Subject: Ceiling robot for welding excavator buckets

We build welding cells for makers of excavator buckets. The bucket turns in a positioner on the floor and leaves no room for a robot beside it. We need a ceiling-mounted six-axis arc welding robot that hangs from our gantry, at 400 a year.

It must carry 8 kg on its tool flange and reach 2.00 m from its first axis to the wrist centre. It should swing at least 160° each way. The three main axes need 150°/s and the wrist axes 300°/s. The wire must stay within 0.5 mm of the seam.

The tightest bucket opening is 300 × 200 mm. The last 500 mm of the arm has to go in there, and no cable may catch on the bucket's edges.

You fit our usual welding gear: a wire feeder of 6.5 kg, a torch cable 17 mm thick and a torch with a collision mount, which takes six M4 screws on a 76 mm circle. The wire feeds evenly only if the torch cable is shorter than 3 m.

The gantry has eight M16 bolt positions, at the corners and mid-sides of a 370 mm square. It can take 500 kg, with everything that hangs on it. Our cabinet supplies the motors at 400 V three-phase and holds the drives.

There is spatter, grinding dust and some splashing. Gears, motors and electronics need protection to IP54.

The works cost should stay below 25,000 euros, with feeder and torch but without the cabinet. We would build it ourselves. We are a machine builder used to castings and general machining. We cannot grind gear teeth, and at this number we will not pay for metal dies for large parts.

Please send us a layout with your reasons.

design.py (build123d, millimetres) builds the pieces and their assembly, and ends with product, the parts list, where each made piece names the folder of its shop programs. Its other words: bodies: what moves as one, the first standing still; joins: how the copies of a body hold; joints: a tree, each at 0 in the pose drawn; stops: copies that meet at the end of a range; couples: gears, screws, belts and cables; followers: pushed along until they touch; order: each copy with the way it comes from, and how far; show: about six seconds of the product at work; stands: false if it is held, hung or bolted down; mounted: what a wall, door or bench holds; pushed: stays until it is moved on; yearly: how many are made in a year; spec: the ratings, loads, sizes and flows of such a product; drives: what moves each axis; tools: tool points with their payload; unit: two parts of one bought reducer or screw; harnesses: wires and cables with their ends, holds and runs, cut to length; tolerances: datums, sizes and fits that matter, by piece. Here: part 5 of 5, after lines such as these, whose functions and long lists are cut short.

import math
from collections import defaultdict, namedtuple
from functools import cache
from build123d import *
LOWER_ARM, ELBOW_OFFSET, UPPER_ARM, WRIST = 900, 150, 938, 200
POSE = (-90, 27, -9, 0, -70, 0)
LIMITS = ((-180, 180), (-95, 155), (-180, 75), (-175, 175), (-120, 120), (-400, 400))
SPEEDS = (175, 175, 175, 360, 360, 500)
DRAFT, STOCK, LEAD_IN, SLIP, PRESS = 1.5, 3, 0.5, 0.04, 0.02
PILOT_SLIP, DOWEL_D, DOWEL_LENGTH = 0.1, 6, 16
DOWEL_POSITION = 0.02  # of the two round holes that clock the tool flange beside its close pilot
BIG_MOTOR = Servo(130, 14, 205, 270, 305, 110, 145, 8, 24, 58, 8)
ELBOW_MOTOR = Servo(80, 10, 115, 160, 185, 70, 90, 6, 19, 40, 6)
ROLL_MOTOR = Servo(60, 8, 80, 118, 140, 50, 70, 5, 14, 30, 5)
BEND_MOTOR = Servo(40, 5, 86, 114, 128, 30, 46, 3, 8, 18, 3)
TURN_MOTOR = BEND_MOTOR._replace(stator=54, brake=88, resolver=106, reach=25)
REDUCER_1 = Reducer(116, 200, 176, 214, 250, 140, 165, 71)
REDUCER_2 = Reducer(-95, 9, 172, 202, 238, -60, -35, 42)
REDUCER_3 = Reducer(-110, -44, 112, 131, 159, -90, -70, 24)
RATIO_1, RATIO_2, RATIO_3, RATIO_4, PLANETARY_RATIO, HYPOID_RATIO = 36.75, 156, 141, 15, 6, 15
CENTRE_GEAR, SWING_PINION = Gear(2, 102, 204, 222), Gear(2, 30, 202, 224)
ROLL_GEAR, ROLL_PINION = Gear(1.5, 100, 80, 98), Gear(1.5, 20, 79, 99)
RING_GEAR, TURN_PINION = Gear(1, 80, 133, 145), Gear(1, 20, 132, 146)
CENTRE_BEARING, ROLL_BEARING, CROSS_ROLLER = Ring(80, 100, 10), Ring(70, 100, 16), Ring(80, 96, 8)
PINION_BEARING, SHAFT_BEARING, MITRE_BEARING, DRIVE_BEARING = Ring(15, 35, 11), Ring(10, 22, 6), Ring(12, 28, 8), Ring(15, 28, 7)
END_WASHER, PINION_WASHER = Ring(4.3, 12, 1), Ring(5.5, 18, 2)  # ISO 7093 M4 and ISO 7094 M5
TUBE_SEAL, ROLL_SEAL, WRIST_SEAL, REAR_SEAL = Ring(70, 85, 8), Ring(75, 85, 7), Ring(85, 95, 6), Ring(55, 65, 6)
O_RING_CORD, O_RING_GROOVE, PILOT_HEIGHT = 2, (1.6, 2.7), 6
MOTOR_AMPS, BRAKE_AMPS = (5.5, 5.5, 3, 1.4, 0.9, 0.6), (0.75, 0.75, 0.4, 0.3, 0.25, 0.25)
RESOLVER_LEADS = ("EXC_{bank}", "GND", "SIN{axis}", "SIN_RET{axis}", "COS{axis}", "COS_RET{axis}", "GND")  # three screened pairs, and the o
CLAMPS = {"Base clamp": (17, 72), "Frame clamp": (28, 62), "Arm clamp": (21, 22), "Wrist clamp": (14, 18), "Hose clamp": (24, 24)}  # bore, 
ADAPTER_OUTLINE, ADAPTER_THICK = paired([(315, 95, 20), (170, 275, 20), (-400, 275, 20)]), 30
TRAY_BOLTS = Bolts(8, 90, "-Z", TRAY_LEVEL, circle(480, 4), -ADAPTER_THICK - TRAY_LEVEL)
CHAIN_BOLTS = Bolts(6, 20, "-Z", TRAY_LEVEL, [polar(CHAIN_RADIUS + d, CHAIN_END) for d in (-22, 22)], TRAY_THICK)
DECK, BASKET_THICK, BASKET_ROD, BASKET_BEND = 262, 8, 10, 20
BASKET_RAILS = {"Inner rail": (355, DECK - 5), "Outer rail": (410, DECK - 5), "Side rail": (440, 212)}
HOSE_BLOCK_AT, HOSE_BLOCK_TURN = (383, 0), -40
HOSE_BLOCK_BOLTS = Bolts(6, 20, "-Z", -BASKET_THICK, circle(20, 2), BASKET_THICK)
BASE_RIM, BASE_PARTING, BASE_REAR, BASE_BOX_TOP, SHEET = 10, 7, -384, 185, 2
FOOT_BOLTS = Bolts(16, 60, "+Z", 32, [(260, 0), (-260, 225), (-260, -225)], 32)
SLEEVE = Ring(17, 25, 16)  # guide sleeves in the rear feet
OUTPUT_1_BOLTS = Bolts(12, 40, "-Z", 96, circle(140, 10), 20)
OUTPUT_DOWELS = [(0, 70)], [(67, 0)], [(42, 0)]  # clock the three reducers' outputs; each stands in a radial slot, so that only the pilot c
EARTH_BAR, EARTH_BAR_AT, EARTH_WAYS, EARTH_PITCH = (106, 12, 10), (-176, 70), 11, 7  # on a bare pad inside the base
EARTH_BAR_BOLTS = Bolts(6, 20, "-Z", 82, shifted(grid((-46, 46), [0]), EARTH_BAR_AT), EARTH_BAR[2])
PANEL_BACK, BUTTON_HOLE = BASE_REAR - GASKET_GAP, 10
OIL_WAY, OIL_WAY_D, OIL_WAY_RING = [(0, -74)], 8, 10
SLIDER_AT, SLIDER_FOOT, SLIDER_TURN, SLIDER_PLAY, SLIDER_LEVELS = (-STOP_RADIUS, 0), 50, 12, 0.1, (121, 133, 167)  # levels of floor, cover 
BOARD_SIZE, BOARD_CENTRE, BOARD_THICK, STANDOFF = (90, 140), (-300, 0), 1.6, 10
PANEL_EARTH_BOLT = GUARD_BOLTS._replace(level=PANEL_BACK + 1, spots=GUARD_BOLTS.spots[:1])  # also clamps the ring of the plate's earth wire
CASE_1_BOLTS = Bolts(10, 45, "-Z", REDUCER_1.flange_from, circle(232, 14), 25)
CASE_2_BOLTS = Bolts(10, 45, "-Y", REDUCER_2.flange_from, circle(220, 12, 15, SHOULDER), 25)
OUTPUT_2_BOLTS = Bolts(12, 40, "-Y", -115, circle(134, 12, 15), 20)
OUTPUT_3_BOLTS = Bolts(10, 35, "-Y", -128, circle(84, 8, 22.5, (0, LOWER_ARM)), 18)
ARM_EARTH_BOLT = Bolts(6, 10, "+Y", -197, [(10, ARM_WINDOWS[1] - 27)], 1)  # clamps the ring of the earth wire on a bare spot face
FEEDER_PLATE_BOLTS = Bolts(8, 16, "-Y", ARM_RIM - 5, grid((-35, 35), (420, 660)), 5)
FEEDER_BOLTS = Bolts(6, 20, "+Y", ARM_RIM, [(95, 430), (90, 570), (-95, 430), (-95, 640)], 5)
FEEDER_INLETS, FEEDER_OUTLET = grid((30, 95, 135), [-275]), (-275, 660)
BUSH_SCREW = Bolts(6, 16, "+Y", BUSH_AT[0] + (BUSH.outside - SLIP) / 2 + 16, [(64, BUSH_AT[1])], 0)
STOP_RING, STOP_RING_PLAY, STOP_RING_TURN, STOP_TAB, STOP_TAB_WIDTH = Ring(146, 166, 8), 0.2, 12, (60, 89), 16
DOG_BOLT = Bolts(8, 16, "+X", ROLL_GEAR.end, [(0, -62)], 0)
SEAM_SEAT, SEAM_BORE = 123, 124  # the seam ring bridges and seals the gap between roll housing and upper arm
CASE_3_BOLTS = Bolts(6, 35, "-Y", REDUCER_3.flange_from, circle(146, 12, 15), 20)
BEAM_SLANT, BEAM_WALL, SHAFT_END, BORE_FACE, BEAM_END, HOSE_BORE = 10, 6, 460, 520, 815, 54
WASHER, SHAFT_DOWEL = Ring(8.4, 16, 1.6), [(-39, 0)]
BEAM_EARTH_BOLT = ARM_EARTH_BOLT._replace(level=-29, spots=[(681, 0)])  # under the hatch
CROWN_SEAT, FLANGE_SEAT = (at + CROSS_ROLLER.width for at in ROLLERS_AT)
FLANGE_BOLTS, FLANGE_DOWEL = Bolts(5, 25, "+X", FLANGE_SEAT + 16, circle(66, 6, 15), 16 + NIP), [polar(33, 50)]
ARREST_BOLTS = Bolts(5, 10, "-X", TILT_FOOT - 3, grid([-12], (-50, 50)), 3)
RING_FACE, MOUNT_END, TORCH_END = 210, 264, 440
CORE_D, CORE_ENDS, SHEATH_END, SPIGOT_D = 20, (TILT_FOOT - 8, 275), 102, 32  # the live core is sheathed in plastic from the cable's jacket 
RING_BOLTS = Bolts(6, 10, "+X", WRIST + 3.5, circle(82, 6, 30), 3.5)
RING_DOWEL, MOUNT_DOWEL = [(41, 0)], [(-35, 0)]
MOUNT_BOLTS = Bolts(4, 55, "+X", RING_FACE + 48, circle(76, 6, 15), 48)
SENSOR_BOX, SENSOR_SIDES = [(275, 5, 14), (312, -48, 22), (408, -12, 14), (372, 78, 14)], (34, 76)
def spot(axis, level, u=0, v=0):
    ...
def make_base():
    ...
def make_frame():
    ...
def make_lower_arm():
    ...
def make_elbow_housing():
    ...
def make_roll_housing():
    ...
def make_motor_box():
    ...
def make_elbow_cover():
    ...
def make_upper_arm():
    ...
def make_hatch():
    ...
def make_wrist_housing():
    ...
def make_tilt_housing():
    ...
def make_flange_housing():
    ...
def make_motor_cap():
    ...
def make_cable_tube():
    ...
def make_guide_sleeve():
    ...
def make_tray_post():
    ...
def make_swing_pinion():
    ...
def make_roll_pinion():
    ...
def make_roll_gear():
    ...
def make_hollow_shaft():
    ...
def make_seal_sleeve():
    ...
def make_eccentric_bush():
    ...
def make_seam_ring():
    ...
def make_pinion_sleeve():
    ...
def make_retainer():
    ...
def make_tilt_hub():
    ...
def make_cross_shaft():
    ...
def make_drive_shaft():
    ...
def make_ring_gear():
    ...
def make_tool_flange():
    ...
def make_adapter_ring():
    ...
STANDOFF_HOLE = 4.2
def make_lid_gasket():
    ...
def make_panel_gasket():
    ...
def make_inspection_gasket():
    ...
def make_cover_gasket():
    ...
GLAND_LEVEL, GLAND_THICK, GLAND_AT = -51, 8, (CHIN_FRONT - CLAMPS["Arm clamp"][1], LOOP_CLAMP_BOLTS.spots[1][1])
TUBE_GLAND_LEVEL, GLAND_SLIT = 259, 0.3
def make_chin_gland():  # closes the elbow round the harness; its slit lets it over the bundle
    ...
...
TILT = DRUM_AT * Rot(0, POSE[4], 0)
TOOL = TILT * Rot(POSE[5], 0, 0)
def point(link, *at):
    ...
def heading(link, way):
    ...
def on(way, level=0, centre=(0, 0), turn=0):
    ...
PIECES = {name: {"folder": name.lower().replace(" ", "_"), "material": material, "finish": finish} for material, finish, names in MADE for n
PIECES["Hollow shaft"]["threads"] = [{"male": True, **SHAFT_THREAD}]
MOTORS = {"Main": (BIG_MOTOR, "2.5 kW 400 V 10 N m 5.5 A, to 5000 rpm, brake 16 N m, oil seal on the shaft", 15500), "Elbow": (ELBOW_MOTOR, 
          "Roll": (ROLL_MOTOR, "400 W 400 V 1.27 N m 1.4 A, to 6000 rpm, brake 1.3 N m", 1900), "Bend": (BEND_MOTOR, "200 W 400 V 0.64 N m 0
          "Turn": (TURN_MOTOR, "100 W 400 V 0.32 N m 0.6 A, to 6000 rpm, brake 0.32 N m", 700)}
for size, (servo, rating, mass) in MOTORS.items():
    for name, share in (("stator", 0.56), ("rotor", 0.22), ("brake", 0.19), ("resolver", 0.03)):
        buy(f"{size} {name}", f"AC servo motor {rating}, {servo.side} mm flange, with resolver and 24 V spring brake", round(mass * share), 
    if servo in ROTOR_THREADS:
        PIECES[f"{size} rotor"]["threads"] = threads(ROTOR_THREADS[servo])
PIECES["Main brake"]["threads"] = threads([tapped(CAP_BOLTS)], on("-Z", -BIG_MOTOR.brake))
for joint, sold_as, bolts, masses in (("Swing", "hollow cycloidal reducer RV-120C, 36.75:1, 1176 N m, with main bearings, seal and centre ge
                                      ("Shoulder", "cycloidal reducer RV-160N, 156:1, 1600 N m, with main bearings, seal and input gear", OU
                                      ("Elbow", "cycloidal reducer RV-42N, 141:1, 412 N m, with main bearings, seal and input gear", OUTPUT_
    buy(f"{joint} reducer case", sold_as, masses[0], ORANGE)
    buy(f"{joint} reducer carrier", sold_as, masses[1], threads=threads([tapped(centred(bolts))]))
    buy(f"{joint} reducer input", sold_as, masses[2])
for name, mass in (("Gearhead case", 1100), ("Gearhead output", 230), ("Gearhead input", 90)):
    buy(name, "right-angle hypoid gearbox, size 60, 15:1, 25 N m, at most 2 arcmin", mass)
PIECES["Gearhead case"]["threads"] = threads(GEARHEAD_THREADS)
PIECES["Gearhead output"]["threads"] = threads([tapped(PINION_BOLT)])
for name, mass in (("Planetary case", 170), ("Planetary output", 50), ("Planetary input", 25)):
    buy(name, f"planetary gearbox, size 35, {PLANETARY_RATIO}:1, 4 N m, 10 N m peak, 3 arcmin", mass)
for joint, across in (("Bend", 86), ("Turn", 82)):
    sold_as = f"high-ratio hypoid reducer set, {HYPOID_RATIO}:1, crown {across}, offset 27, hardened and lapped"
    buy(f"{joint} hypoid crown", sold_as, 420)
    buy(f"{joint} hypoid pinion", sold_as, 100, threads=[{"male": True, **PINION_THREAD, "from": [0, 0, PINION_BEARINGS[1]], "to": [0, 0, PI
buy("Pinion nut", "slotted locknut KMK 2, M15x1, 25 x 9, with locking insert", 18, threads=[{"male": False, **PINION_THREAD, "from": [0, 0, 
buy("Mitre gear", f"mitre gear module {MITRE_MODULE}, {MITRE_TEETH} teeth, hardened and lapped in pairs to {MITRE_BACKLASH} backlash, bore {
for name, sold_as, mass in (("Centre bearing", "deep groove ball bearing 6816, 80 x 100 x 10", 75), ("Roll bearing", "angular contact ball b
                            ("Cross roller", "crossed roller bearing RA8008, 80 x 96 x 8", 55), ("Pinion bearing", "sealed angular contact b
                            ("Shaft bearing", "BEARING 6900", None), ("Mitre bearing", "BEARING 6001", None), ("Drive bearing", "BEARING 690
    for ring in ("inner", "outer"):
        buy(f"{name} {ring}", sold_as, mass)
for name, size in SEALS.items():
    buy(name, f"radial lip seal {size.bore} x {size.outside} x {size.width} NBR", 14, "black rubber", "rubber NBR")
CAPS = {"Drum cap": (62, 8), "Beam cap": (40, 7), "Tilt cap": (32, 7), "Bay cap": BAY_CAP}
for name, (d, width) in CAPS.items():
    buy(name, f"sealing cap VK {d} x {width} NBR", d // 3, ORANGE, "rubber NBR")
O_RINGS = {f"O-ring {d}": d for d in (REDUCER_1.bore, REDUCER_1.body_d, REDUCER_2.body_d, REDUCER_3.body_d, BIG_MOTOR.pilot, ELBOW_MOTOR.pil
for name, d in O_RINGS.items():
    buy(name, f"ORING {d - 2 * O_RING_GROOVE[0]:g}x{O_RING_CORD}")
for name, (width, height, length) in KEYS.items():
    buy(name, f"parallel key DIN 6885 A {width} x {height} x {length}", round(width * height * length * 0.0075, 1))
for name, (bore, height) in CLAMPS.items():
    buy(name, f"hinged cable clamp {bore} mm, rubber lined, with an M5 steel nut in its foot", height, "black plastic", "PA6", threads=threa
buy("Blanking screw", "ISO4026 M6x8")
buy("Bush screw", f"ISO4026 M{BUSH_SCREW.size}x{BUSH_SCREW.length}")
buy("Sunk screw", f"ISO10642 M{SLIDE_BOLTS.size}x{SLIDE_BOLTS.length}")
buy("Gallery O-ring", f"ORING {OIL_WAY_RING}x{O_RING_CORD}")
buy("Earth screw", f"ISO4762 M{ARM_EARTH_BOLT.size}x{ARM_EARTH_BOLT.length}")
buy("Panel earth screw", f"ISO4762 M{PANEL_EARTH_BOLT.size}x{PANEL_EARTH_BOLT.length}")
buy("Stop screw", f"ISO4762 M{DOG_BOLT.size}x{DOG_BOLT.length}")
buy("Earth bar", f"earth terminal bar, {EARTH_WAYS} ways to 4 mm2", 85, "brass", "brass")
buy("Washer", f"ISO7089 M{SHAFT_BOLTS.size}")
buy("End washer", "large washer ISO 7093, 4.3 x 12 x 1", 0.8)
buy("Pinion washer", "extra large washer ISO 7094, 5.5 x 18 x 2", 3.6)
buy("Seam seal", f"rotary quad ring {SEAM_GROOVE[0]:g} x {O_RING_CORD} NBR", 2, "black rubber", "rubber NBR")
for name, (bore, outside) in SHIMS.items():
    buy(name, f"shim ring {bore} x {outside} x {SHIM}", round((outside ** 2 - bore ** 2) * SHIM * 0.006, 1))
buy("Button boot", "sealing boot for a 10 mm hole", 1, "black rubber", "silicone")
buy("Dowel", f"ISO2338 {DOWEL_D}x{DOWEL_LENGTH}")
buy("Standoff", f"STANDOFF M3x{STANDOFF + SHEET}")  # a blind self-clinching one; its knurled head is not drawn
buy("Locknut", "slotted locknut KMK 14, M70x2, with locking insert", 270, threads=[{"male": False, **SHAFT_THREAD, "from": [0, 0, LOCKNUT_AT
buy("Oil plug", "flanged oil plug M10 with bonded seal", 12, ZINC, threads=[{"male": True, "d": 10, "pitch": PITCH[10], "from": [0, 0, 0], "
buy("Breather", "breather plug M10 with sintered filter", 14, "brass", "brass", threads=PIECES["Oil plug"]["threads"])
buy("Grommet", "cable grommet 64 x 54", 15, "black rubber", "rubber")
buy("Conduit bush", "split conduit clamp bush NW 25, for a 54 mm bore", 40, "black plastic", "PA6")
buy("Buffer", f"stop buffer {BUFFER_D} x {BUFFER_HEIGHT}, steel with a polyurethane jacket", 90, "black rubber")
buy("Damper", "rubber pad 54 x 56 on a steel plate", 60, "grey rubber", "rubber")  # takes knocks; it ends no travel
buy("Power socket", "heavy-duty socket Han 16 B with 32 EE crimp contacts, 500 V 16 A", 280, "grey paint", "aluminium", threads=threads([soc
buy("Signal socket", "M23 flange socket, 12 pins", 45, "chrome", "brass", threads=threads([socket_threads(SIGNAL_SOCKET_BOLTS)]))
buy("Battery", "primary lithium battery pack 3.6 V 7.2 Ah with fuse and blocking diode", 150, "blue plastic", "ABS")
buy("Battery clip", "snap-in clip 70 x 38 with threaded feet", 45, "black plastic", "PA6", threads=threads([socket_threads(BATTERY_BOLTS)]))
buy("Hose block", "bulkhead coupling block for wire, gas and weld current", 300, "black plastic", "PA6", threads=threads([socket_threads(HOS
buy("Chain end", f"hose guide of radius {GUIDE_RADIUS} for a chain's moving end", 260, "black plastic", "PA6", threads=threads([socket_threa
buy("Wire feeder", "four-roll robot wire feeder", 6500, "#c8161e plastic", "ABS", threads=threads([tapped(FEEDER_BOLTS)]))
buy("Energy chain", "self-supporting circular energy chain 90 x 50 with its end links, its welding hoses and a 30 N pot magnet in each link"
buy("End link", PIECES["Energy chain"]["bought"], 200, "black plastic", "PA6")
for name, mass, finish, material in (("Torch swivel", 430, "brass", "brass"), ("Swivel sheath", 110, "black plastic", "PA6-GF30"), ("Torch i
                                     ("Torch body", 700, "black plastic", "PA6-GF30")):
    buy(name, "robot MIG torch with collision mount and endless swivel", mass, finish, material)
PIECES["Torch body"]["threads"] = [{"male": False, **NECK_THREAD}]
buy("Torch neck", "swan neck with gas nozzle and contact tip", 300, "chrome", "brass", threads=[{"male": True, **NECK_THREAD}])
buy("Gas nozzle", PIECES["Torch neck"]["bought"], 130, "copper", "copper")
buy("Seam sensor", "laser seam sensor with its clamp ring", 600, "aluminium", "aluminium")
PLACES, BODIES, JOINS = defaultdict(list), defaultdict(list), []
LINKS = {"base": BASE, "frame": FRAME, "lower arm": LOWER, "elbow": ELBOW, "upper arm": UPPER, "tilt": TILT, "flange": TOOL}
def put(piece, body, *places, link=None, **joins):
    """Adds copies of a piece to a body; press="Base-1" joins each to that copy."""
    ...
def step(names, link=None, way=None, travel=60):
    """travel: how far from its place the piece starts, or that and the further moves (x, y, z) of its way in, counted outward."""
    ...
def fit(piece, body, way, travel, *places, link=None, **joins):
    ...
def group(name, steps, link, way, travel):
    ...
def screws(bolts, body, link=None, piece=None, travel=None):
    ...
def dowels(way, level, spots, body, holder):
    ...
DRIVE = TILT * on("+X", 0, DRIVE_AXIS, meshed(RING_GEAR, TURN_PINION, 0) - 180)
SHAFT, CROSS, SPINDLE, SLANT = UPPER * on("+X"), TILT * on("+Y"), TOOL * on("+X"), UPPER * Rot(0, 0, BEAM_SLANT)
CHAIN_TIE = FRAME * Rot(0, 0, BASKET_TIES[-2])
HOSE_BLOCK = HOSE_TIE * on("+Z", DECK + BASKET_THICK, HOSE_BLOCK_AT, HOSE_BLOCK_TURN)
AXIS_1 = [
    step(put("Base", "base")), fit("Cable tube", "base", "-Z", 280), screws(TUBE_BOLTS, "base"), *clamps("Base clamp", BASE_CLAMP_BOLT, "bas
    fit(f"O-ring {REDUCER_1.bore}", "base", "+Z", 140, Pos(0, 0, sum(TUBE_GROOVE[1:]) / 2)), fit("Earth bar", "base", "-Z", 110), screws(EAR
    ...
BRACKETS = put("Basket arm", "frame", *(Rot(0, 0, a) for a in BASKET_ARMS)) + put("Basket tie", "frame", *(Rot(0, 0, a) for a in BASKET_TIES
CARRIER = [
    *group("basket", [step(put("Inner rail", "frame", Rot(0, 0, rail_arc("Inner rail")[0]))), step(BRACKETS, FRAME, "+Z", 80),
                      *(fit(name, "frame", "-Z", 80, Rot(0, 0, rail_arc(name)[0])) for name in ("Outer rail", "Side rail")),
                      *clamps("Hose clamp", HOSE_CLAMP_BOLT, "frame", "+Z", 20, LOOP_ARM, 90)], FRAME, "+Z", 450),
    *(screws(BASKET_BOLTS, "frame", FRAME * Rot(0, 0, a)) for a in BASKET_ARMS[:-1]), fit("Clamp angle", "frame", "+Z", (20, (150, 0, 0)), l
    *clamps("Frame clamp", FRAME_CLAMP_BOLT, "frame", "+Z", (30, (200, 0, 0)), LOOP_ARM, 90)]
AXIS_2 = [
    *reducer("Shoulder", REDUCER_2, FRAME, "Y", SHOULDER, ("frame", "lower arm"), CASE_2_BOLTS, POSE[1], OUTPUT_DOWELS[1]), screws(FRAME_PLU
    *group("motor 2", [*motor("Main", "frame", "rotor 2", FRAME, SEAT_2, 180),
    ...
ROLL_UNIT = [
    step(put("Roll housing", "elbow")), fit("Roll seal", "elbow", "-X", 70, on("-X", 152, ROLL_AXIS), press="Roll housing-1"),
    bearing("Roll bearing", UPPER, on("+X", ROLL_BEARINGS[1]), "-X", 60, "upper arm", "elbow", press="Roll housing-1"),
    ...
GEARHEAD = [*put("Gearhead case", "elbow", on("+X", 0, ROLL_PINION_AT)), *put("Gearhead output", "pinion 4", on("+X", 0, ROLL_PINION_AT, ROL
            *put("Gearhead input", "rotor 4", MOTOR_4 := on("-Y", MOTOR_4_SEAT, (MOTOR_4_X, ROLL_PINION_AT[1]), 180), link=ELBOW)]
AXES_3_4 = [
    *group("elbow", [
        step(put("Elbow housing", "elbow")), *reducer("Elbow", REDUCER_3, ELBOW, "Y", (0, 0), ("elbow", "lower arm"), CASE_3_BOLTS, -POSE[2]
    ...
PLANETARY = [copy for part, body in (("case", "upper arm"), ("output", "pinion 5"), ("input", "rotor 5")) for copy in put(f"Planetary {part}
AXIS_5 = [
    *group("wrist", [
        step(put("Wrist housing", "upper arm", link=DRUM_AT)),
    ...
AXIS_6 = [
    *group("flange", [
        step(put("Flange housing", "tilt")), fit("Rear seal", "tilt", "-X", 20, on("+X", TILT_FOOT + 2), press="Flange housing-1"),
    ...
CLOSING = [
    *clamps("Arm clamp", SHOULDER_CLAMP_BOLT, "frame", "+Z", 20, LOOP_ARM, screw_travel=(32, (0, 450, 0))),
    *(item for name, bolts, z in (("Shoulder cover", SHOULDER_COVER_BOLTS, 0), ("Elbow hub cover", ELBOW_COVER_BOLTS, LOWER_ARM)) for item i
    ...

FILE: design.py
ON_SITE = [
    *group("adapter", [step(put("Adapter plate", "base")), fit("Adapter column", "base", "-Z", 30, weld="Adapter plate-1"), fit("Gantry flange", "base", "-Z", 30, weld="Adapter column-1"),  # MAG fillet welds
                       fit("Guide sleeve", "base", "+Z", 20, *(on("+Z", -SLEEVE.width / 2, at) for at in FOOT_BOLTS.spots[1:]))], BASE, "-Z", 60),
    *(screws(FOOT_BOLTS._replace(spots=[(u, v)]), "base", travel=(FOOT_BOLTS.length + 6, (u, v, 0))) for u, v in FOOT_BOLTS.spots),
    fit("Tray post", "base", "-Z", 30, *(on("-Z", -ADAPTER_THICK, at) for at in TRAY_BOLTS.spots)), *(fit("Chain tray", "base", "+X", 450, Rot(0, 0, -45), link=BASE * Rot(0, 0, a)) for a in (45, 225)),
    screws(TRAY_BOLTS, "base"),
    fit("Hose block", "frame", "+Z", 40, link=HOSE_BLOCK), screws(HOSE_BLOCK_BOLTS, "frame", HOSE_BLOCK, travel=(100, (250, 0, 0))),
    {"put": put("Energy chain", "base") + put("End link", "frame", link=CHAIN_TIE), "in_place": "threaded"}, screws(CHAIN_BOLTS, "base"),
    fit("Chain end", "frame", "+Z", 40, on("+Z", DECK + BASKET_THICK, HOSE_BLOCK_AT), link=CHAIN_TIE), screws(TIE_BOLTS, "frame", CHAIN_TIE, travel=90),
    fit("Feeder plate", "lower arm", "-Y", 40), screws(FEEDER_PLATE_BOLTS, "lower arm"), fit("Wire feeder", "lower arm", "-Y", 60), screws(FEEDER_BOLTS, "lower arm", travel=150),
    dowels("+X", WRIST, RING_DOWEL, "flange", "Tool flange-1"), fit("Adapter ring", "flange", "+Z", 30, link=SPINDLE), screws(RING_BOLTS, "flange"),
    dowels("+X", RING_FACE, MOUNT_DOWEL, "flange", "Adapter ring-1"),
    step([*put("Torch swivel", "tilt", on("+X")), *put("Swivel sheath", "tilt", on("+X")), *(copy for name in ("Torch insulator", "Collision mount", "Torch body") for copy in put(name, "flange", link=SPINDLE))], TOOL, "+X", 120),
    screws(MOUNT_BOLTS, "flange"), fit("Arresting plate", "tilt", "-X", 20), screws(ARREST_BOLTS, "tilt"), fit("Seam sensor", "flange", "+X", 180, clamp="Torch body-1"),
    step([*put("Torch neck", "flange", link=SPINDLE), *put("Gas nozzle", "flange", NECK_END, link=SPINDLE)], TOOL, "+X", 30)]
JOINS += [[bracket, f"{name}-1", "weld"] for bracket in BRACKETS for name in BASKET_RAILS]
JOINS += [["Seam ring-1", "Roll housing-1", "press"]]
JOURNALS = {"Centre bearing inner": ["Swing reducer input"], "Shaft bearing inner": ["Cross shaft"], "Mitre bearing inner": ["Cross shaft", "Drive shaft"], "Drive bearing inner": ["Drive shaft"],
            "Pinion bearing inner": ["Bend hypoid pinion"] * 2 + ["Turn hypoid pinion"] * 2}
JOINS += [[f"{ring}-{k}", f"{shaft}-1", "press"] for ring, shafts in JOURNALS.items() for k, shaft in enumerate(shafts, 1)]  # js5 seats, some 0.004 tight and drawn at the nominal size


def copies(name, piece):
    return [place * piece for place in PLACES[name]]


def hinge(name, on_body, moves, link, way, **more):
    return {"name": name, "type": "hinge", "on": on_body, "moves": moves, "at": point(link, 0, 0, 0), "axis": heading(link, way), **more}


def axis(number, link, way):
    on_body, moves = list(LINKS)[number - 1:number + 1]
    return hinge(f"axis {number}", on_body, moves, link, way, range=[end - POSE[number - 1] for end in LIMITS[number - 1]])


def copy_place(name):
    piece, _, number = name.rpartition("-")
    return PLACES[piece][int(number) - 1]


# Motor, its link, and N m at the joint: motor torque x ratio x efficiency, or the reducer's limit where that is lower.
DRIVES = [("Main {}-1", "frame", 1050, 2900), ("Main {}-2", "frame", 1320, 3900), ("Elbow {}-1", "elbow", 410, 1020),
          ("Roll {}-1", "elbow", 80, 160), ("Bend {}-1", "upper arm", 39, 110), ("Turn {}-1", "upper arm", 15, 42)]


# Supply rails, all from the controller cabinet, whose two-channel stop circuit (stop buttons and the cell's gate) opens the drives' contactors and the release line:
#   6 x 3 phases, 400 V, 5.5 / 5.5 / 3 / 1.4 / 0.9 / 0.6 A (three times that for a second): drive unit, which limits each current, power socket, one screened four-core cable to each motor
#   PE: the power socket's own leading earth contact, earth bar in the base; from there one wire each to connector plate, lower arm and upper arm, and a core of each motor's cable to its case
#   The motor cables' screens are earthed at both ends: by a contact of each plug to the motor's case, and by one copper braid to the earth bar
#   RELEASE, 24 V 2.7 A, fused at 4 A: brake contactor, power socket, brake board, one pair to each brake; +24VB, on a 4 A fuse of its own, feeds the release buttons
#   +24V, 0.1 A, fused at 1 A: signal socket, measuring board, which makes 5 V and 3 V; three screened pairs to each resolver, earthed at the board; RS-485 back to the axis computer
#   BAT, 3.6 V: the battery keeps the turn counters while the controller is off
#   Weld current, 300 A at 60% duty, with gas, wire, the feeder's 42 V and the seam sensor's 24 V: welding source, energy chain, basket hose, hose block, feeder, torch cable
# The cables from cabinet and welding source end at the base's sockets and at the chain's fixed end and are left out
# Axis 1 twists the 220 mm in the liner by 820 degrees a metre at most. The jackets of the motor and brake cables therefore end just inside the tube gland, and their PTFE cores go on loose, in a greased sleeve
def along(link, *places):
    return [point(link, *at) for at in places]


def terminal(copy, by, link, at, out, **more):
    return {"on": copy, "by": by, "at": point(link, *at), "out": heading(link, out), **more}


def held(clamp, **more):
    place = copy_place(clamp)
    return {"by": clamp, "at": point(place, 0, 0, CLAMPS[clamp[:-2]][1]), "along": heading(place, "+X"), **more}


def breakout(link, at, way):
    return {"at": point(link, *at), "along": heading(link, way)}


def tied(*via):
    return {"via": list(via), "cover": "ties"}


def motor_ends(k):
    name = DRIVES[k - 1][0]
    servo, place = MOTORS[name.split()[0]][0], copy_place(name.format("stator"))
    mouths, out = sockets(servo)
    plugs = ("M23 8", "M17 7") if servo.side > 100 else ("Mini-Fit 2x4" if servo.side > 50 else "Micro-Fit 2x4", "JST PH 7")
    return {f"{kind}{k}": terminal(name.format("brake" if servo.side > 100 else "resolver"), plug, place, at, out, row=heading(place, "+Y" if servo.side > 50 else "+X"), keyed="numbered sleeve and lead length")
            for kind, plug, at in zip(("motor", "resolver"), plugs, mouths)}


def resolver_leads(axis):
    return [lead.format(axis=axis, bank="AB"[axis > 3]) for lead in RESOLVER_LEADS]


def motor_cores(k):
    """Net, pin where the jacket ends, pin at the motor, colour and amps: three phases, earth, and the brake's pair. Pin 3 is the leading earth contact of an M23 power socket."""
    amps, brake = MOTOR_AMPS[k - 1], BRAKE_AMPS[k - 1]
    cores = (("U{}", "1", "brown", amps), ("V{}", "2", "black", amps), ("W{}", "6", "grey", amps), ("PE", "3", "green-yellow", 0), ("BRAKE{}", "4", "red", brake), ("GND", "5", "blue", brake))
    return [[net.format(k), str(6 * k - 6 + core), *rest] for core, (net, *rest) in enumerate(cores, 1)]


def motor_tails(k):
    """The loose cores: phases to the power socket, earth to the bar, the brake's pair to its board."""
    ends = [*(f"power.{3 * k - 3 + phase}" for phase in (1, 2, 3)), f"bar.{k}", f"brakes.{k}", f"brakes.{k + 6}"]
    sizes = [MOTOR_CORES[k - 1]] * 4 + [BRAKE_CORE] * 2
    return [[net, end, f"jackets.{pin}", f"{size} mm2 {colour} PTFE flex 600 V", amps] for end, size, (net, pin, _, colour, amps) in zip(ends, sizes, motor_cores(k))]


def motor_cables(k):
    plug, first = ("near", 7 * k - 7) if k < 3 else ("far", 7 * k - 21)
    windings = [[net, str(first + pin), str(pin), colour, 0.02] for pin, (net, colour) in enumerate(zip(resolver_leads(k), ("white", "brown", "green", "yellow", "grey", "pink", "screen")), 1)]
    return [{"kind": f"4x{MOTOR_CORES[k - 1]} screened robot cable 600 V", "from": "jackets", "to": f"motor{k}", "cores": [*motor_cores(k)[:4], ["PE", SCREENS, "7", "screen", 0]]},
            {"kind": f"2x{BRAKE_CORE} robot cable", "from": "jackets", "to": f"motor{k}", "cores": motor_cores(k)[4:]},
            *({"kind": "1x2x0.08 screened PTFE robot cable", "d": 2.3, "from": plug, "to": f"resolver{k}", "cores": pair} for pair in (windings[:2], windings[2:4], windings[4:]))]


MOTOR_CORES, BRAKE_CORE, SCREENS = (1.5, 1.5, 0.75, 0.34, 0.34, 0.34), 0.25, "37"  # where the jackets end, one crimp ring joins the six screens to the braid
ARM_HARNESS = {
    "name": "Arm", "after": "Grommet-2",
    "ends": {"power": terminal("Connector plate-1", "heavy-duty 32", copy_place("Power socket-1"), (0, 0, -10), "-Z", drawn="Power socket-1", amps=16),
             "jackets": {"by": "strip", "body": "frame", **breakout(FRAME, (0, 0, TUBE_GLAND_LEVEL - 9), "+Z")}, "socket earth": terminal("Power socket-1", "ferrule", copy_place("Power socket-1"), (37, 0, -10), "-Z"),
             "bar": terminal("Earth bar-1", "ferrule", BASE, (EARTH_BAR_AT[0], EARTH_BAR_AT[1] - EARTH_BAR[1] / 2, EARTH_BAR_BOLTS.level + 4), "-Y", row=heading(BASE, "+X"), pitch=EARTH_PITCH),
             "panel earth": terminal("Panel earth screw-1", "ring M4", BASE, spot("X", PANEL_BACK, *PANEL_EARTH_BOLT.spots[0]), "-Z", row=heading(BASE, "+X")),
             "arm earth": terminal("Earth screw-1", "ring M6", LOWER, spot("Y", ARM_EARTH_BOLT.level - ARM_EARTH_BOLT.grip, *ARM_EARTH_BOLT.spots[0]), "-Z", row=heading(LOWER, "+Y")),
             "beam earth": terminal("Earth screw-2", "ring M6", SLANT, spot("Y", BEAM_EARTH_BOLT.level - BEAM_EARTH_BOLT.grip, *BEAM_EARTH_BOLT.spots[0]), "-X", row=heading(SLANT, "+Y")),
             "release": {"board": "Brake board-1", "ref": "J1"}, "brakes": {"board": "Brake board-1", "ref": "J2"},
             "near": {"board": "Measuring board-1", "ref": "J2"}, "far": {"board": "Measuring board-1", "ref": "J3"},
             **{name: plug for k in range(1, 7) for name, plug in motor_ends(k).items()}},
    "holds": {"tails": breakout(BASE, (-270, -10, 50), "+X"), "base": held("Base clamp-1"), "frame": held("Frame clamp-1"),
              "to 1": breakout(FRAME, (-140, 132, 345), "+X"), "to 2": breakout(FRAME, (-4, 85, 372), "+Y"),
              "shoulder": held("Arm clamp-3"), "arm low": held("Arm clamp-1"), "arm high": held("Arm clamp-2"), "loop": held("Arm clamp-4", after="@chin"), "chin": held("Arm clamp-5", after="@chin"),
              "gland": {"by": "Chin gland-1", "after": "Chin gland-1", **breakout(ELBOW, spot("Y", GLAND_LEVEL + GLAND_THICK / 2, *GLAND_AT), "+Y")},
              "to 3 and 4": breakout(ELBOW, (5, 150, 53), "+Y"), "nose": held("Wrist clamp-1", after="@nose cover"), "beam": held("Wrist clamp-2", after="@beam cover"), "to 5 and 6": breakout(UPPER, (605, 92, -8), "+X")},
    "runs": [*(tied(plug, length, "base") for plug, length in (("tails", 115), ("brakes", 270), ("near", 230), ("far", 230))), ["power", 105, "release"],
             tied("power", 115, "tails"), tied("bar", 140, "tails"), ["socket earth", 230, "bar"], ["panel earth", 170, "tails"], ["arm low", 135, "arm earth"],
             {"via": ["base", 700, *along(BASE, (-85, 40, 28), (0, 115, 28), (95, 100, 28), (120, 35, 28), (55, 0, 28), (0, 0, 90)), "jackets"], "cover": "sleeve"}, ["jackets", 36, "frame"],
             tied("frame", 135, "to 2"), tied("to 2", 180, "motor2"), ["to 2", 170, "resolver2"], tied("to 2", 155, "to 1"), tied("to 1", 240, *along(FRAME, (-235, 100, 350), (-245, 45, 385)), "motor1"), ["to 1", 155, "resolver1"],
             tied("frame", 262, *along(FRAME, (0, -45, 332), (0, -150, 298)), "shoulder"),
             ["shoulder", 845, *along(FRAME, (75, -335, 367)), *along(LOWER, (0, -222, -22), (0, -150, 62)), "arm low"], tied("arm low", 166, "arm high"),
             ["arm high", 620, *along(LOWER, (0, -150, 825), (0, -222, LOWER_ARM)), *along(ELBOW, (82, -315, 37)), "loop"], tied("loop", 150, "chin"), tied("chin", 25, "gland"),
             tied("gland", 275, *along(ELBOW, (145, 0, 36), (104, 25, 30), (66, 82, 38), (30, 112, 53)), "to 3 and 4"),
             *(["to 3 and 4", length, plug] for plug, length in (("motor3", 60), ("resolver3", 73), ("motor4", 125), ("resolver4", 110))),
             tied("gland", 195, *along(ELBOW, (162, -10, 50), (170, 20, 82), (205, 42, 102)), "nose"), ["nose", 350, *along(UPPER, (285, -42, -28), (340, -38, 28), (395, -42, -28)), "beam"], tied("beam", 195, "to 5 and 6"),
             *(["to 5 and 6", length, plug] for plug, length in (("motor5", 90), ("resolver5", 100), ("motor6", 110), ("resolver6", 110), ("beam earth", 65)))],
    "wires": [[net, f"power.{24 + pin}", f"release.{pin}", f"0.75 mm2 {colour}", sum(BRAKE_AMPS)] for pin, (net, colour) in enumerate((("+24VB", "red"), ("GND", "blue"), ("RELEASE", "orange")), 1)]
    + [wire for k in range(1, 7) for wire in motor_tails(k)]
    + [["PE", f"bar.{way}", f"{end}.1", f"{size} mm2 green-yellow PTFE flex"] for way, (end, size) in enumerate((("socket earth", 2.5), ("panel earth", 1.5), ("arm earth", 1.5), ("beam earth", 1.5)), 7)]
    + [["PE", f"bar.{EARTH_WAYS}", f"jackets.{SCREENS}", "2.5 mm2 copper braid flex"]],
    "cables": [cable for k in range(1, 7) for cable in motor_cables(k)]}
SIGNAL_LEAD = {
    "name": "Signal lead", "after": "Grommet-2",
    "ends": {"socket": terminal("Connector plate-1", "M23 12", copy_place("Signal socket-1"), (0, 0, -8), "-Z", drawn="Signal socket-1"), "board": {"board": "Measuring board-1", "ref": "J1"}},
    "runs": [["socket", 165, "board"]],
    "cables": [{"kind": "4x0.25 screened cable", "from": "socket", "to": "board",
                "cores": [[net, str(pin), str(pin), colour, 0.1] for pin, (net, colour) in enumerate((("+24V", "red"), ("GND", "blue"), ("DATA_A", "green"), ("DATA_B", "yellow")), 1)]}]}
BATTERY_LEAD = {
    "name": "Battery lead", "after": "Hatch-1",
    "ends": {"battery": terminal("Battery-1", "lead", copy_place("Battery-1"), (0, -10, BATTERY_HEIGHT), "+Z"), "board": {"board": "Measuring board-1", "ref": "J4"}},
    "runs": [["battery", 160, "board"]], "wires": [["BAT", "battery.1", "board.1", "AWG24 red", 0.03], ["GND", "battery.2", "board.2", "AWG24 black", 0.03]]}
TORCH_CABLE = {
    "name": "Torch cable",
    "ends": {"feeder": terminal("Wire feeder-1", "fitting", LOWER, (FEEDER_MOUTH, *FEEDER_OUTLET), "-X"), "torch": terminal("Torch swivel-1", "fitting", TILT, (CORE_ENDS[0], 0, 0), "-X")},
    "holds": {"outlet": {"by": "Conduit bush-1", **breakout(UPPER, (BORE_FACE - 8, 0, 0), "+X")}},
    "runs": [{"via": ["feeder", 1775, *along(ELBOW, (-315, -275, -120), (-310, -250, 40), (-300, -210, 240), (-270, -165, 420), (-190, -115, 505), (-100, -65, 450), (-55, -25, 290), (-20, 0, 175)),
                      *along(UPPER, (40, 0, 0)), "outlet"], "cover": "conduit 25"},
             {"via": ["outlet", 542, *along(UPPER, (850, 0, -25)), "torch"], "cover": "spiral"}],
    "cables": [{"kind": "black welding torch hose", "d": 17, "from": "feeder", "to": "torch"},  # current, gas and wire in one jacket
               {"kind": "grey cut-out robot cable", "d": 4, "from": "feeder", "to": "torch", "amps": 0.3}]}  # to collision switch and seam sensor
CUT_OUT_LEAD = {  # the tail of the cut-out cable, from the torch cable's connector round to the feeder's socket
    "name": "Cut-out lead",
    "ends": {"connector": terminal("Wire feeder-1", "lead", LOWER, (-176, FEEDER_OUTLET[0] + 20, FEEDER_OUTLET[1] + 22), "-X"), "socket": terminal("Wire feeder-1", "M12 4", LOWER, FEEDER_SOCKET, "-X")},
    "runs": [["socket", 500, *along(LOWER, (-282, -245, 609), (-340, -235, 700), (-290, -240, 760)), "connector"]],
    "cables": [{"kind": "black cut-out cable", "d": 4, "from": "connector", "to": "socket", "amps": 0.3}]}
SENSOR_LEAD = {
    "name": "Sensor lead",
    "ends": {"sensor": terminal("Seam sensor-1", "lead", TOOL, (365, SENSOR_SIDES[0], 50), "-Y"), "torch": terminal("Torch body-1", "M8 4", TOOL, (275, -33, 0), "-Y")},
    "runs": [["sensor", 230, "torch"]], "cables": [{"kind": "black sensor cable", "d": 4, "from": "sensor", "to": "torch", "amps": 0.3}]}
BASKET_HOSE = {
    "name": "Basket hose",
    "ends": {"chain": terminal("Chain end-1", "fitting", copy_place("Chain end-1") * CHAIN_PORT, (0, 0, 0), "+Y"),
             "block": terminal("Hose block-1", "fitting", HOSE_BLOCK, spot("Y", -25, *HOSE_PORTS[2]), "-Y")},
    "holds": {"clamp": held("Hose clamp-1")}, "runs": [["chain", 370, "clamp", 182, "block"]],
    "cables": [{"kind": "black welding supply hose", "d": 24, "from": "chain", "to": "block"}]}  # current, gas, wire and control cores in one jacket
SUPPLY_HOSES = [  # the control cores for feeder and sensor lie in the current hose's jacket
    {"name": name, "ends": {"block": terminal("Hose block-1", "fitting", HOSE_BLOCK, (port[0], 25, port[1]), "+Y"), "feeder": terminal("Wire feeder-1", "fitting", LOWER, (*inlet, FEEDER_INLET), "-Z")},
     "runs": [{"via": ["block", length, *along(FRAME, way), "feeder"], **({"cover": "spiral"} if name == "Current hose" else {})}],
     "cables": [{"kind": kind, "d": d, "from": "block", "to": "feeder"}]}
    for (name, kind, d, length, way), port, inlet in zip([("Current hose", "black welding current hose", 16, 720, (380, -330, 400)), ("Gas hose", "blue gas hose", 10, 700, (410, -350, 400)),
                                                         ("Wire conduit", "grey wire guide hose", 14, 700, (435, -370, 400))], HOSE_PORTS, FEEDER_INLETS)]

if __name__ == "__main__":
    assembly = Compound(children=[
        *copies("Base", make_base()),  # Base
        *copies("Frame", make_frame()),  # Frame
        *copies("Lower arm", make_lower_arm()),  # Lower arm
        *copies("Elbow housing", make_elbow_housing()),  # Elbow housing
        *copies("Roll housing", make_roll_housing()),  # Roll housing
        *copies("Motor box", make_motor_box()),  # Motor box
        *copies("Elbow cover", make_elbow_cover()),  # Elbow cover
        *copies("Upper arm", make_upper_arm()),  # Upper arm
        *copies("Wrist housing", make_wrist_housing()),  # Wrist housing
        *copies("Tilt housing", make_tilt_housing()),  # Tilt housing
        *copies("Flange housing", make_flange_housing()),  # Flange housing
        *copies("Motor cap", make_motor_cap()),  # Motor cap
        *copies("Hatch", make_hatch()),  # Hatch
        *copies("Swing pinion", make_swing_pinion()),  # Swing pinion
        *copies("Roll pinion", make_roll_pinion()),  # Roll pinion
        *copies("Roll gear", make_roll_gear()),  # Roll gear
        *copies("Hollow shaft", make_hollow_shaft()),  # Hollow shaft
        *copies("Seal sleeve", make_seal_sleeve()),  # Seal sleeve
        *copies("Tilt hub", make_tilt_hub()),  # Tilt hub
        *copies("Cross shaft", make_cross_shaft()),  # Cross shaft
        *copies("Drive shaft", make_drive_shaft()),  # Drive shaft
        *copies("Ring gear", make_ring_gear()),  # Ring gear
        *copies("Tool flange", make_tool_flange()),  # Tool flange
        *copies("Guide sleeve", make_guide_sleeve()),  # Guide sleeve
        *copies("Cable tube", make_cable_tube()),  # Cable tube
        *copies("Chain tray", make_chain_tray()),  # Chain tray
        *copies("Tray post", make_tray_post()),  # Tray post
        *copies("Adapter plate", make_adapter_plate()),  # Adapter plate
        *copies("Adapter column", make_adapter_column()),  # Adapter column
        *copies("Gantry flange", make_gantry_flange()),  # Gantry flange
        *copies("Feeder plate", make_feeder_plate()),  # Feeder plate
        *copies("Stop block", make_stop_block()),  # Stop block
        *copies("Clamp angle", make_clamp_angle()),  # Clamp angle
        *copies("Basket arm", make_basket_arm()),  # Basket arm
        *copies("Basket tie", make_basket_tie()),  # Basket tie
        *copies("Inner rail", make_inner_rail()),  # Inner rail
        *copies("Outer rail", make_outer_rail()),  # Outer rail
        *copies("Side rail", make_side_rail()),  # Side rail
        *copies("Chin plate", make_chin_plate()),  # Chin plate
        *copies("Lid gasket", make_lid_gasket()),  # Lid gasket
        *copies("Panel gasket", make_panel_gasket()),  # Panel gasket
        *copies("Inspection gasket", make_inspection_gasket()),  # Inspection gasket
        *copies("Cover gasket", make_cover_gasket()),  # Cover gasket
        *copies("Chin gland", make_chin_gland()),  # Chin gland
        *copies("Base lid", make_base_lid()),  # Base lid
        *copies("Shoulder cover", make_shoulder_cover()),  # Shoulder cover
        *copies("Elbow hub cover", make_elbow_hub_cover()),  # Elbow hub cover
        *copies("Inspection plate", make_inspection_plate()),  # Inspection plate
        *copies("Floor plate", make_floor_plate()),  # Floor plate
        *copies("Arresting plate", make_arresting_plate()),  # Arresting plate
        *copies("Connector plate", make_connector_plate()),  # Connector plate
        *copies("Retainer", make_retainer()),  # Retainer
        *copies("Adapter ring", make_adapter_ring()),  # Adapter ring
        *copies("Eccentric bush", make_eccentric_bush()),  # Eccentric bush
        *copies("Seam ring", make_seam_ring()),  # Seam ring
        *copies("Stop pin", make_stop_pin()),  # Stop pin
        *copies("Pinion sleeve", make_pinion_sleeve()),  # Pinion sleeve
        *copies("Bearing keeper", make_bearing_keeper()),  # Bearing keeper
        *copies("Stop ring", make_stop_ring()),  # Stop ring
        *copies("Stop slider", make_stop_slider()),  # Stop slider
        *copies("Slider cover", make_slider_cover()),  # Slider cover
        *copies("Button guard", make_button_guard()),  # Button guard
        *copies("Tube gland", make_tube_gland()),  # Tube gland
        *copies("Tube liner", make_tube_liner()),  # Tube liner
        *copies("Slide plate", make_slide_plate()),  # Slide plate
        *copies("Clamp cover", make_clamp_cover()),  # Clamp cover
        *copies("Crown shim", make_crown_shim()),  # Crown shim
        *copies("Measuring board", make_measuring_board()),  # Measuring board
        *copies("Brake board", make_brake_board()),  # Brake board
        *copies("Main stator", make_stator(BIG_MOTOR)),  # Main stator
        *copies("Main rotor", make_rotor(BIG_MOTOR)),  # Main rotor
        *copies("Main brake", make_brake(BIG_MOTOR)),  # Main brake
        *copies("Main resolver", make_resolver(BIG_MOTOR)),  # Main resolver
        *copies("Elbow stator", make_stator(ELBOW_MOTOR)),  # Elbow stator
        *copies("Elbow rotor", make_rotor(ELBOW_MOTOR)),  # Elbow rotor
        *copies("Elbow brake", make_brake(ELBOW_MOTOR)),  # Elbow brake
        *copies("Elbow resolver", make_resolver(ELBOW_MOTOR)),  # Elbow resolver
        *copies("Roll stator", make_stator(ROLL_MOTOR)),  # Roll stator
        *copies("Roll rotor", make_rotor(ROLL_MOTOR)),  # Roll rotor
        *copies("Roll brake", make_brake(ROLL_MOTOR)),  # Roll brake
        *copies("Roll resolver", make_resolver(ROLL_MOTOR)),  # Roll resolver
        *copies("Bend stator", make_stator(BEND_MOTOR)),  # Bend stator

        *copies("Bend rotor", make_rotor(BEND_MOTOR)),  # Bend rotor
        *copies("Bend brake", make_brake(BEND_MOTOR)),  # Bend brake
        *copies("Bend resolver", make_resolver(BEND_MOTOR)),  # Bend resolver
        *copies("Turn stator", make_stator(TURN_MOTOR)),  # Turn stator
        *copies("Turn rotor", make_rotor(TURN_MOTOR)),  # Turn rotor
        *copies("Turn brake", make_brake(TURN_MOTOR)),  # Turn brake
        *copies("Turn resolver", make_resolver(TURN_MOTOR)),  # Turn resolver
        *copies("Swing reducer case", make_reducer_case(REDUCER_1, CASE_1_BOLTS)),  # Swing reducer case
        *copies("Swing reducer carrier", make_reducer_carrier(REDUCER_1, OUTPUT_1_BOLTS, OUTPUT_DOWELS[0], OIL_WAY)),  # Swing reducer carrier
        *copies("Swing reducer input", make_centre_gear()),  # Swing reducer input
        *copies("Shoulder reducer case", make_reducer_case(REDUCER_2, CASE_2_BOLTS)),  # Shoulder reducer case
        *copies("Shoulder reducer carrier", make_reducer_carrier(REDUCER_2, OUTPUT_2_BOLTS, OUTPUT_DOWELS[1])),  # Shoulder reducer carrier
        *copies("Shoulder reducer input", make_input_2()),  # Shoulder reducer input
        *copies("Elbow reducer case", make_reducer_case(REDUCER_3, CASE_3_BOLTS)),  # Elbow reducer case
        *copies("Elbow reducer carrier", make_reducer_carrier(REDUCER_3, OUTPUT_3_BOLTS, OUTPUT_DOWELS[2])),  # Elbow reducer carrier
        *copies("Elbow reducer input", make_input_3()),  # Elbow reducer input
        *copies("Gearhead case", make_gearhead()),  # Gearhead case
        *copies("Gearhead output", make_gearhead_output()),  # Gearhead output
        *copies("Gearhead input", make_gearhead_input()),  # Gearhead input
        *copies("Planetary case", make_planetary_case()),  # Planetary case
        *copies("Planetary output", make_planetary_output()),  # Planetary output
        *copies("Planetary input", make_planetary_input()),  # Planetary input
        *copies("Bend hypoid crown", make_crown_5()),  # Bend hypoid crown
        *copies("Bend hypoid pinion", make_bend_pinion()),  # Bend hypoid pinion
        *copies("Turn hypoid crown", make_crown_6()),  # Turn hypoid crown
        *copies("Turn hypoid pinion", make_turn_pinion()),  # Turn hypoid pinion
        *copies("Pinion nut", make_pinion_nut()),  # Pinion nut
        *copies("Mitre gear", make_mitre_gear()),  # Mitre gear
        *copies("Roll bearing inner", make_inner_ring(ROLL_BEARING)),  # Roll bearing inner
        *copies("Roll bearing outer", make_outer_ring(ROLL_BEARING)),  # Roll bearing outer
        *copies("Cross roller inner", make_inner_ring(CROSS_ROLLER)),  # Cross roller inner
        *copies("Cross roller outer", make_outer_ring(CROSS_ROLLER)),  # Cross roller outer
        *copies("Shaft bearing inner", make_inner_ring(SHAFT_BEARING)),  # Shaft bearing inner
        *copies("Shaft bearing outer", make_outer_ring(SHAFT_BEARING)),  # Shaft bearing outer
        *copies("Pinion bearing inner", make_inner_ring(PINION_BEARING)),  # Pinion bearing inner
        *copies("Pinion bearing outer", make_outer_ring(PINION_BEARING)),  # Pinion bearing outer
        *copies("Centre bearing inner", make_centre_bearing_inner()),  # Centre bearing inner
        *copies("Centre bearing outer", make_centre_bearing_outer()),  # Centre bearing outer
        *copies("Mitre bearing inner", make_inner_ring(MITRE_BEARING)),  # Mitre bearing inner
        *copies("Mitre bearing outer", make_outer_ring(MITRE_BEARING)),  # Mitre bearing outer
        *copies("Drive bearing inner", make_inner_ring(DRIVE_BEARING)),  # Drive bearing inner
        *copies("Drive bearing outer", make_outer_ring(DRIVE_BEARING)),  # Drive bearing outer
        *copies("Tube seal", make_seal(TUBE_SEAL)),  # Tube seal
        *copies("Roll seal", make_seal(ROLL_SEAL)),  # Roll seal
        *copies("Wrist seal", make_seal(WRIST_SEAL)),  # Wrist seal
        *copies("Rear seal", make_seal(REAR_SEAL)),  # Rear seal
        *copies("Drum cap", make_sealing_cap(*CAPS["Drum cap"])),  # Drum cap
        *copies("Beam cap", make_sealing_cap(*CAPS["Beam cap"])),  # Beam cap
        *copies("Tilt cap", make_sealing_cap(*CAPS["Tilt cap"])),  # Tilt cap
        *copies("Bay cap", make_sealing_cap(*CAPS["Bay cap"])),  # Bay cap
        *copies("O-ring 71", make_o_ring(O_RINGS["O-ring 71"])),  # O-ring 71
        *copies("O-ring 214", make_o_ring(O_RINGS["O-ring 214"])),  # O-ring 214
        *copies("O-ring 202", make_o_ring(O_RINGS["O-ring 202"])),  # O-ring 202
        *copies("O-ring 131", make_o_ring(O_RINGS["O-ring 131"])),  # O-ring 131
        *copies("O-ring 110", make_o_ring(O_RINGS["O-ring 110"])),  # O-ring 110
        *copies("O-ring 70", make_o_ring(O_RINGS["O-ring 70"])),  # O-ring 70
        *copies("Gallery O-ring", make_o_ring(OIL_WAY_RING + 2 * O_RING_GROOVE[0])),  # Gallery O-ring
        *copies("Gear key", make_key("Gear key")),  # Gear key
        *copies("Crown key", make_key("Crown key")),  # Crown key
        *copies("Mitre key", make_key("Mitre key")),  # Mitre key
        *copies("Base clamp", make_clamp("Base clamp")),  # Base clamp
        *copies("Frame clamp", make_clamp("Frame clamp")),  # Frame clamp
        *copies("Arm clamp", make_clamp("Arm clamp")),  # Arm clamp
        *copies("Wrist clamp", make_clamp("Wrist clamp")),  # Wrist clamp
        *copies("Hose clamp", make_clamp("Hose clamp")),  # Hose clamp
        *copies("Blanking screw", make_set_screw(8)),  # Blanking screw
        *copies("Bush screw", make_set_screw(BUSH_SCREW.length)),  # Bush screw
        *copies("Sunk screw", make_sunk_screw()),  # Sunk screw
        *copies("Earth screw", make_screw(ARM_EARTH_BOLT.size, ARM_EARTH_BOLT.length)),  # Earth screw
        *copies("Panel earth screw", make_screw(PANEL_EARTH_BOLT.size, PANEL_EARTH_BOLT.length)),  # Panel earth screw
        *copies("Stop screw", make_screw(DOG_BOLT.size, DOG_BOLT.length)),  # Stop screw
        *copies("Earth bar", make_earth_bar()),  # Earth bar
        *copies("Washer", make_ring(*WASHER, 0)),  # Washer
        *copies("End washer", make_ring(*END_WASHER, 0)),  # End washer
        *copies("Pinion washer", make_ring(*PINION_WASHER, 0)),  # Pinion washer
        *copies("Seam seal", make_o_ring(SEAM_BORE)),  # Seam seal
        *copies("Shim", make_shim("Shim")),  # Shim
        *copies("Nip shim", make_shim("Nip shim")),  # Nip shim
        *copies("Pinion shim", make_shim("Pinion shim")),  # Pinion shim
        *copies("Hub shim", make_shim("Hub shim")),  # Hub shim
        *copies("Mitre shim", make_shim("Mitre shim")),  # Mitre shim
        *copies("Bearing shim", make_shim("Bearing shim")),  # Bearing shim
        *copies("Collar shim", make_shim("Collar shim")),  # Collar shim
        *copies("Float shim", make_shim("Float shim")),  # Float shim
        *copies("Button boot", make_button_boot()),  # Button boot
        *copies("Dowel", make_ring(0, DOWEL_D + PRESS / 2, DOWEL_LENGTH)),  # Dowel
        *copies("Standoff", make_ring(3, STANDOFF_HOLE, STANDOFF + SHEET, 0)),  # Standoff
        *copies("Locknut", make_locknut()),  # Locknut
        *copies("Oil plug", make_oil_plug()),  # Oil plug
        *copies("Breather", make_breather()),  # Breather
        *copies("Grommet", make_grommet()),  # Grommet
        *copies("Conduit bush", make_conduit_bush()),  # Conduit bush
        *copies("Buffer", make_buffer()),  # Buffer
        *copies("Damper", make_damper()),  # Damper
        *copies("Power socket", make_power_socket()),  # Power socket
        *copies("Signal socket", make_signal_socket()),  # Signal socket
        *copies("Battery", make_battery()),  # Battery
        *copies("Battery clip", make_battery_clip()),  # Battery clip
        *copies("Hose block", make_hose_block()),  # Hose block
        *copies("Chain end", make_chain_end()),  # Chain end
        *copies("Wire feeder", make_wire_feeder()),  # Wire feeder
        *copies("Energy chain", make_energy_chain()),  # Energy chain
        *copies("End link", make_end_link()),  # End link
        *copies("Torch swivel", make_torch_swivel()),  # Torch swivel
        *copies("Swivel sheath", make_swivel_sheath()),  # Swivel sheath
        *copies("Torch insulator", make_torch_insulator()),  # Torch insulator
        *copies("Collision mount", make_collision_mount()),  # Collision mount
        *copies("Torch body", make_torch_body()),  # Torch body
        *copies("Torch neck", make_torch_neck()),  # Torch neck
        *copies("Gas nozzle", make_gas_nozzle()),  # Gas nozzle
        *copies("Seam sensor", make_seam_sensor()),  # Seam sensor
        *copies("Screw M3x6", make_screw(3, 6)),  # Screw M3x6
        *copies("Screw M3x8", make_screw(3, 8)),  # Screw M3x8
        *copies("Screw M3x10", make_screw(3, 10)),  # Screw M3x10
        *copies("Screw M3x12", make_screw(3, 12)),  # Screw M3x12
        *copies("Screw M3x16", make_screw(3, 16)),  # Screw M3x16
        *copies("Screw M4x8", make_screw(4, 8)),  # Screw M4x8
        *copies("Screw M4x10", make_screw(4, 10)),  # Screw M4x10
        *copies("Screw M4x12", make_screw(4, 12)),  # Screw M4x12
        *copies("Screw M4x16", make_screw(4, 16)),  # Screw M4x16
        *copies("Screw M4x55", make_screw(4, 55)),  # Screw M4x55
        *copies("Screw M5x10", make_screw(5, 10)),  # Screw M5x10
        *copies("Screw M5x12", make_screw(5, 12)),  # Screw M5x12
        *copies("Screw M5x16", make_screw(5, 16)),  # Screw M5x16
        *copies("Screw M5x20", make_screw(5, 20)),  # Screw M5x20
        *copies("Screw M5x25", make_screw(5, 25)),  # Screw M5x25
        *copies("Screw M5x80", make_screw(5, 80)),  # Screw M5x80
        *copies("Screw M6x10", make_screw(6, 10)),  # Screw M6x10
        *copies("Screw M6x12", make_screw(6, 12)),  # Screw M6x12
        *copies("Screw M6x16", make_screw(6, 16)),  # Screw M6x16
        *copies("Screw M6x20", make_screw(6, 20)),  # Screw M6x20
        *copies("Screw M6x30", make_screw(6, 30)),  # Screw M6x30
        *copies("Screw M6x35", make_screw(6, 35)),  # Screw M6x35
        *copies("Screw M6x45", make_screw(6, 45)),  # Screw M6x45
        *copies("Screw M8x16", make_screw(8, 16)),  # Screw M8x16
        *copies("Screw M8x20", make_screw(8, 20)),  # Screw M8x20
        *copies("Screw M8x25", make_screw(8, 25)),  # Screw M8x25
        *copies("Screw M8x70", make_screw(8, 70)),  # Screw M8x70
        *copies("Screw M8x90", make_screw(8, 90)),  # Screw M8x90
        *copies("Screw M10x30", make_screw(10, 30)),  # Screw M10x30
        *copies("Screw M10x35", make_screw(10, 35)),  # Screw M10x35
        *copies("Screw M10x45", make_screw(10, 45)),  # Screw M10x45
        *copies("Screw M12x40", make_screw(12, 40)),  # Screw M12x40
        *copies("Screw M16x35", make_screw(16, 35)),  # Screw M16x35
        *copies("Screw M16x60", make_screw(16, 60)),  # Screw M16x60
    ])

product = {
    "name": "Ceiling-mounted six-axis arc welding robot",
    "yearly": 400,
    "pieces": PIECES,
    "bodies": dict(BODIES),
    "joins": JOINS,

    # Axes 1 to 5 have stops just past the controller's limits. The chain follows all of axis 1; while it lies over the basket's slot, the controller keeps the lower arm out of that slot
    # The controller also keeps feeder, torch and upper arm off the base and the basket, which they could reach at the ends of axes 2 and 3
    "joints": [axis(1, FRAME, "+Z"), axis(2, LOWER, "+Y"), axis(3, ELBOW, "+Y"), axis(4, UPPER, "+X"), axis(5, TILT, "+Y"), axis(6, TOOL, "+X"),
               hinge("centre gear", "frame", "centre gear", FRAME, "+Z"), hinge("pinion 4", "elbow", "pinion 4", copy_place("Roll pinion-1"), "+Z"),
               hinge("drive shaft", "tilt", "drive shaft", DRIVE, "+Z"), hinge("cross shaft", "tilt", "cross shaft", CROSS, "+Z"),
               hinge("pinion 5", "upper arm", "pinion 5", copy_place("Bend hypoid pinion-1"), "+Z"), hinge("stop ring", "elbow", "stop ring", UPPER, "+X", range=[-STOP_RING_TURN, STOP_RING_TURN]),
               hinge("stop slider", "base", "stop slider", BASE * Pos(0, 0, SLIDER_LEVELS[1]), "+Z", range=[-SLIDER_TURN, SLIDER_TURN]),
               *(hinge(f"rotor {k}", body, f"rotor {k}", copy_place(name.format("rotor")), "+Z") for k, (name, body, *_) in enumerate(DRIVES, 1))],
    "followers": [{"joint": "stop slider", "between": ["Stop slider-1", "Stop pin-1"], "pushed": True}, {"joint": "stop ring", "between": ["Stop ring-1", "Stop screw-1"], "pushed": True}],
    "stops": [{"joint": joint, "at": side * end, "between": pair} for side in (-1, 1)
              for joint, end, pair in (("stop slider", SLIDER_TURN, ["Stop slider-1", "Slider cover-1"]), ("stop ring", STOP_RING_TURN, ["Stop ring-1", "Roll housing-1"]))],
    "couples": [
        {"follows": "centre gear", "drive": "axis 1", "ratio": -RATIO_1, "between": ["Swing reducer input-1", "Swing reducer carrier-1"], "unit": True},
        {"follows": "rotor 1", "drive": "centre gear", "ratio": CENTRE_GEAR.teeth / SWING_PINION.teeth, "between": ["Swing pinion-1", "Swing reducer input-1"]},
        {"follows": "rotor 2", "drive": "axis 2", "ratio": -RATIO_2, "between": ["Shoulder reducer input-1", "Shoulder reducer carrier-1"], "unit": True},
        {"follows": "rotor 3", "drive": "axis 3", "ratio": RATIO_3, "between": ["Elbow reducer input-1", "Elbow reducer carrier-1"], "unit": True},
        {"follows": "pinion 4", "drive": "axis 4", "ratio": -ROLL_GEAR.teeth / ROLL_PINION.teeth, "between": ["Roll pinion-1", "Roll gear-1"]},
        {"follows": "rotor 4", "drive": "pinion 4", "ratio": RATIO_4, "between": ["Gearhead input-1", "Gearhead output-1"], "unit": True},
        {"follows": "pinion 5", "drive": "axis 5", "ratio": HYPOID_RATIO, "between": ["Bend hypoid pinion-1", "Bend hypoid crown-1"], "unit": True},
        {"follows": "rotor 5", "drive": "pinion 5", "ratio": PLANETARY_RATIO, "between": ["Planetary input-1", "Planetary output-1"], "unit": True},
        {"follows": "drive shaft", "drive": "axis 6", "ratio": -RING_GEAR.teeth / TURN_PINION.teeth, "between": ["Drive shaft-1", "Ring gear-1"]},
        {"follows": "cross shaft", "drive": "drive shaft", "ratio": -1, "between": ["Mitre gear-1", "Mitre gear-2"]},
        {"follows": "rotor 6", "drive": "cross shaft", "ratio": HYPOID_RATIO, "between": ["Turn hypoid pinion-1", "Turn hypoid crown-1"], "unit": True}],  # rotor 6 also turns with axis 5
    "drives": [{"joint": f"axis {k}", "by": [name.format("stator"), name.format("rotor")], "rated": rated, "peak": peak, "speed": SPEEDS[k - 1], "brake": True, **({"with": "axis 5"} if k == 6 else {})}
               for k, (name, _, rated, peak) in enumerate(DRIVES, 1)],
    "tools": [{"on": "Tool flange-1", "at": point(TOOL, WRIST, 0, 0), "payload_kg": 8}],
    "order": [*AXIS_1, *CARRIER, *AXIS_2, *AXES_3_4, *AXIS_5, *AXIS_6, *CLOSING, *ON_SITE],
    "show": [{"move": {"axis 1": -14, "axis 2": 5, "axis 3": -7, "axis 4": 8, "axis 5": 6, "axis 6": 25}, "seconds": 1.5, "steady": True},
             {"move": {"axis 1": -24, "axis 2": -18, "axis 3": 14, "axis 4": 55, "axis 5": 30, "axis 6": 200}, "seconds": 1.2},
             {"move": {"axis 1": -62, "axis 2": 14, "axis 3": -42, "axis 4": -45, "axis 5": 22, "axis 6": -210}, "seconds": 1.5},
             {"move": {"axis 1": -45, "axis 2": 8, "axis 3": -32, "axis 4": -25, "axis 5": 15, "axis 6": -150}, "seconds": 1.3, "steady": True},
             {"move": {f"axis {k}": 0 for k in range(1, 7)}, "seconds": 1}],
    "harnesses": [ARM_HARNESS, SIGNAL_LEAD, BATTERY_LEAD, TORCH_CABLE, CUT_OUT_LEAD, SENSOR_LEAD, BASKET_HOSE, *SUPPLY_HOSES],
    "tolerances": {name: {"features": [{"at": [*FLANGE_DOWEL[0], FLANGE_SEAT + side * DOWEL_LENGTH / 4], "position": DOWEL_POSITION}]} for name, side in (("Ring gear", -1), ("Tool flange", 1))},
    "stands": False,
    "mounted": ["Gantry flange-1"],
    "spec": {"grams": 446000},
}
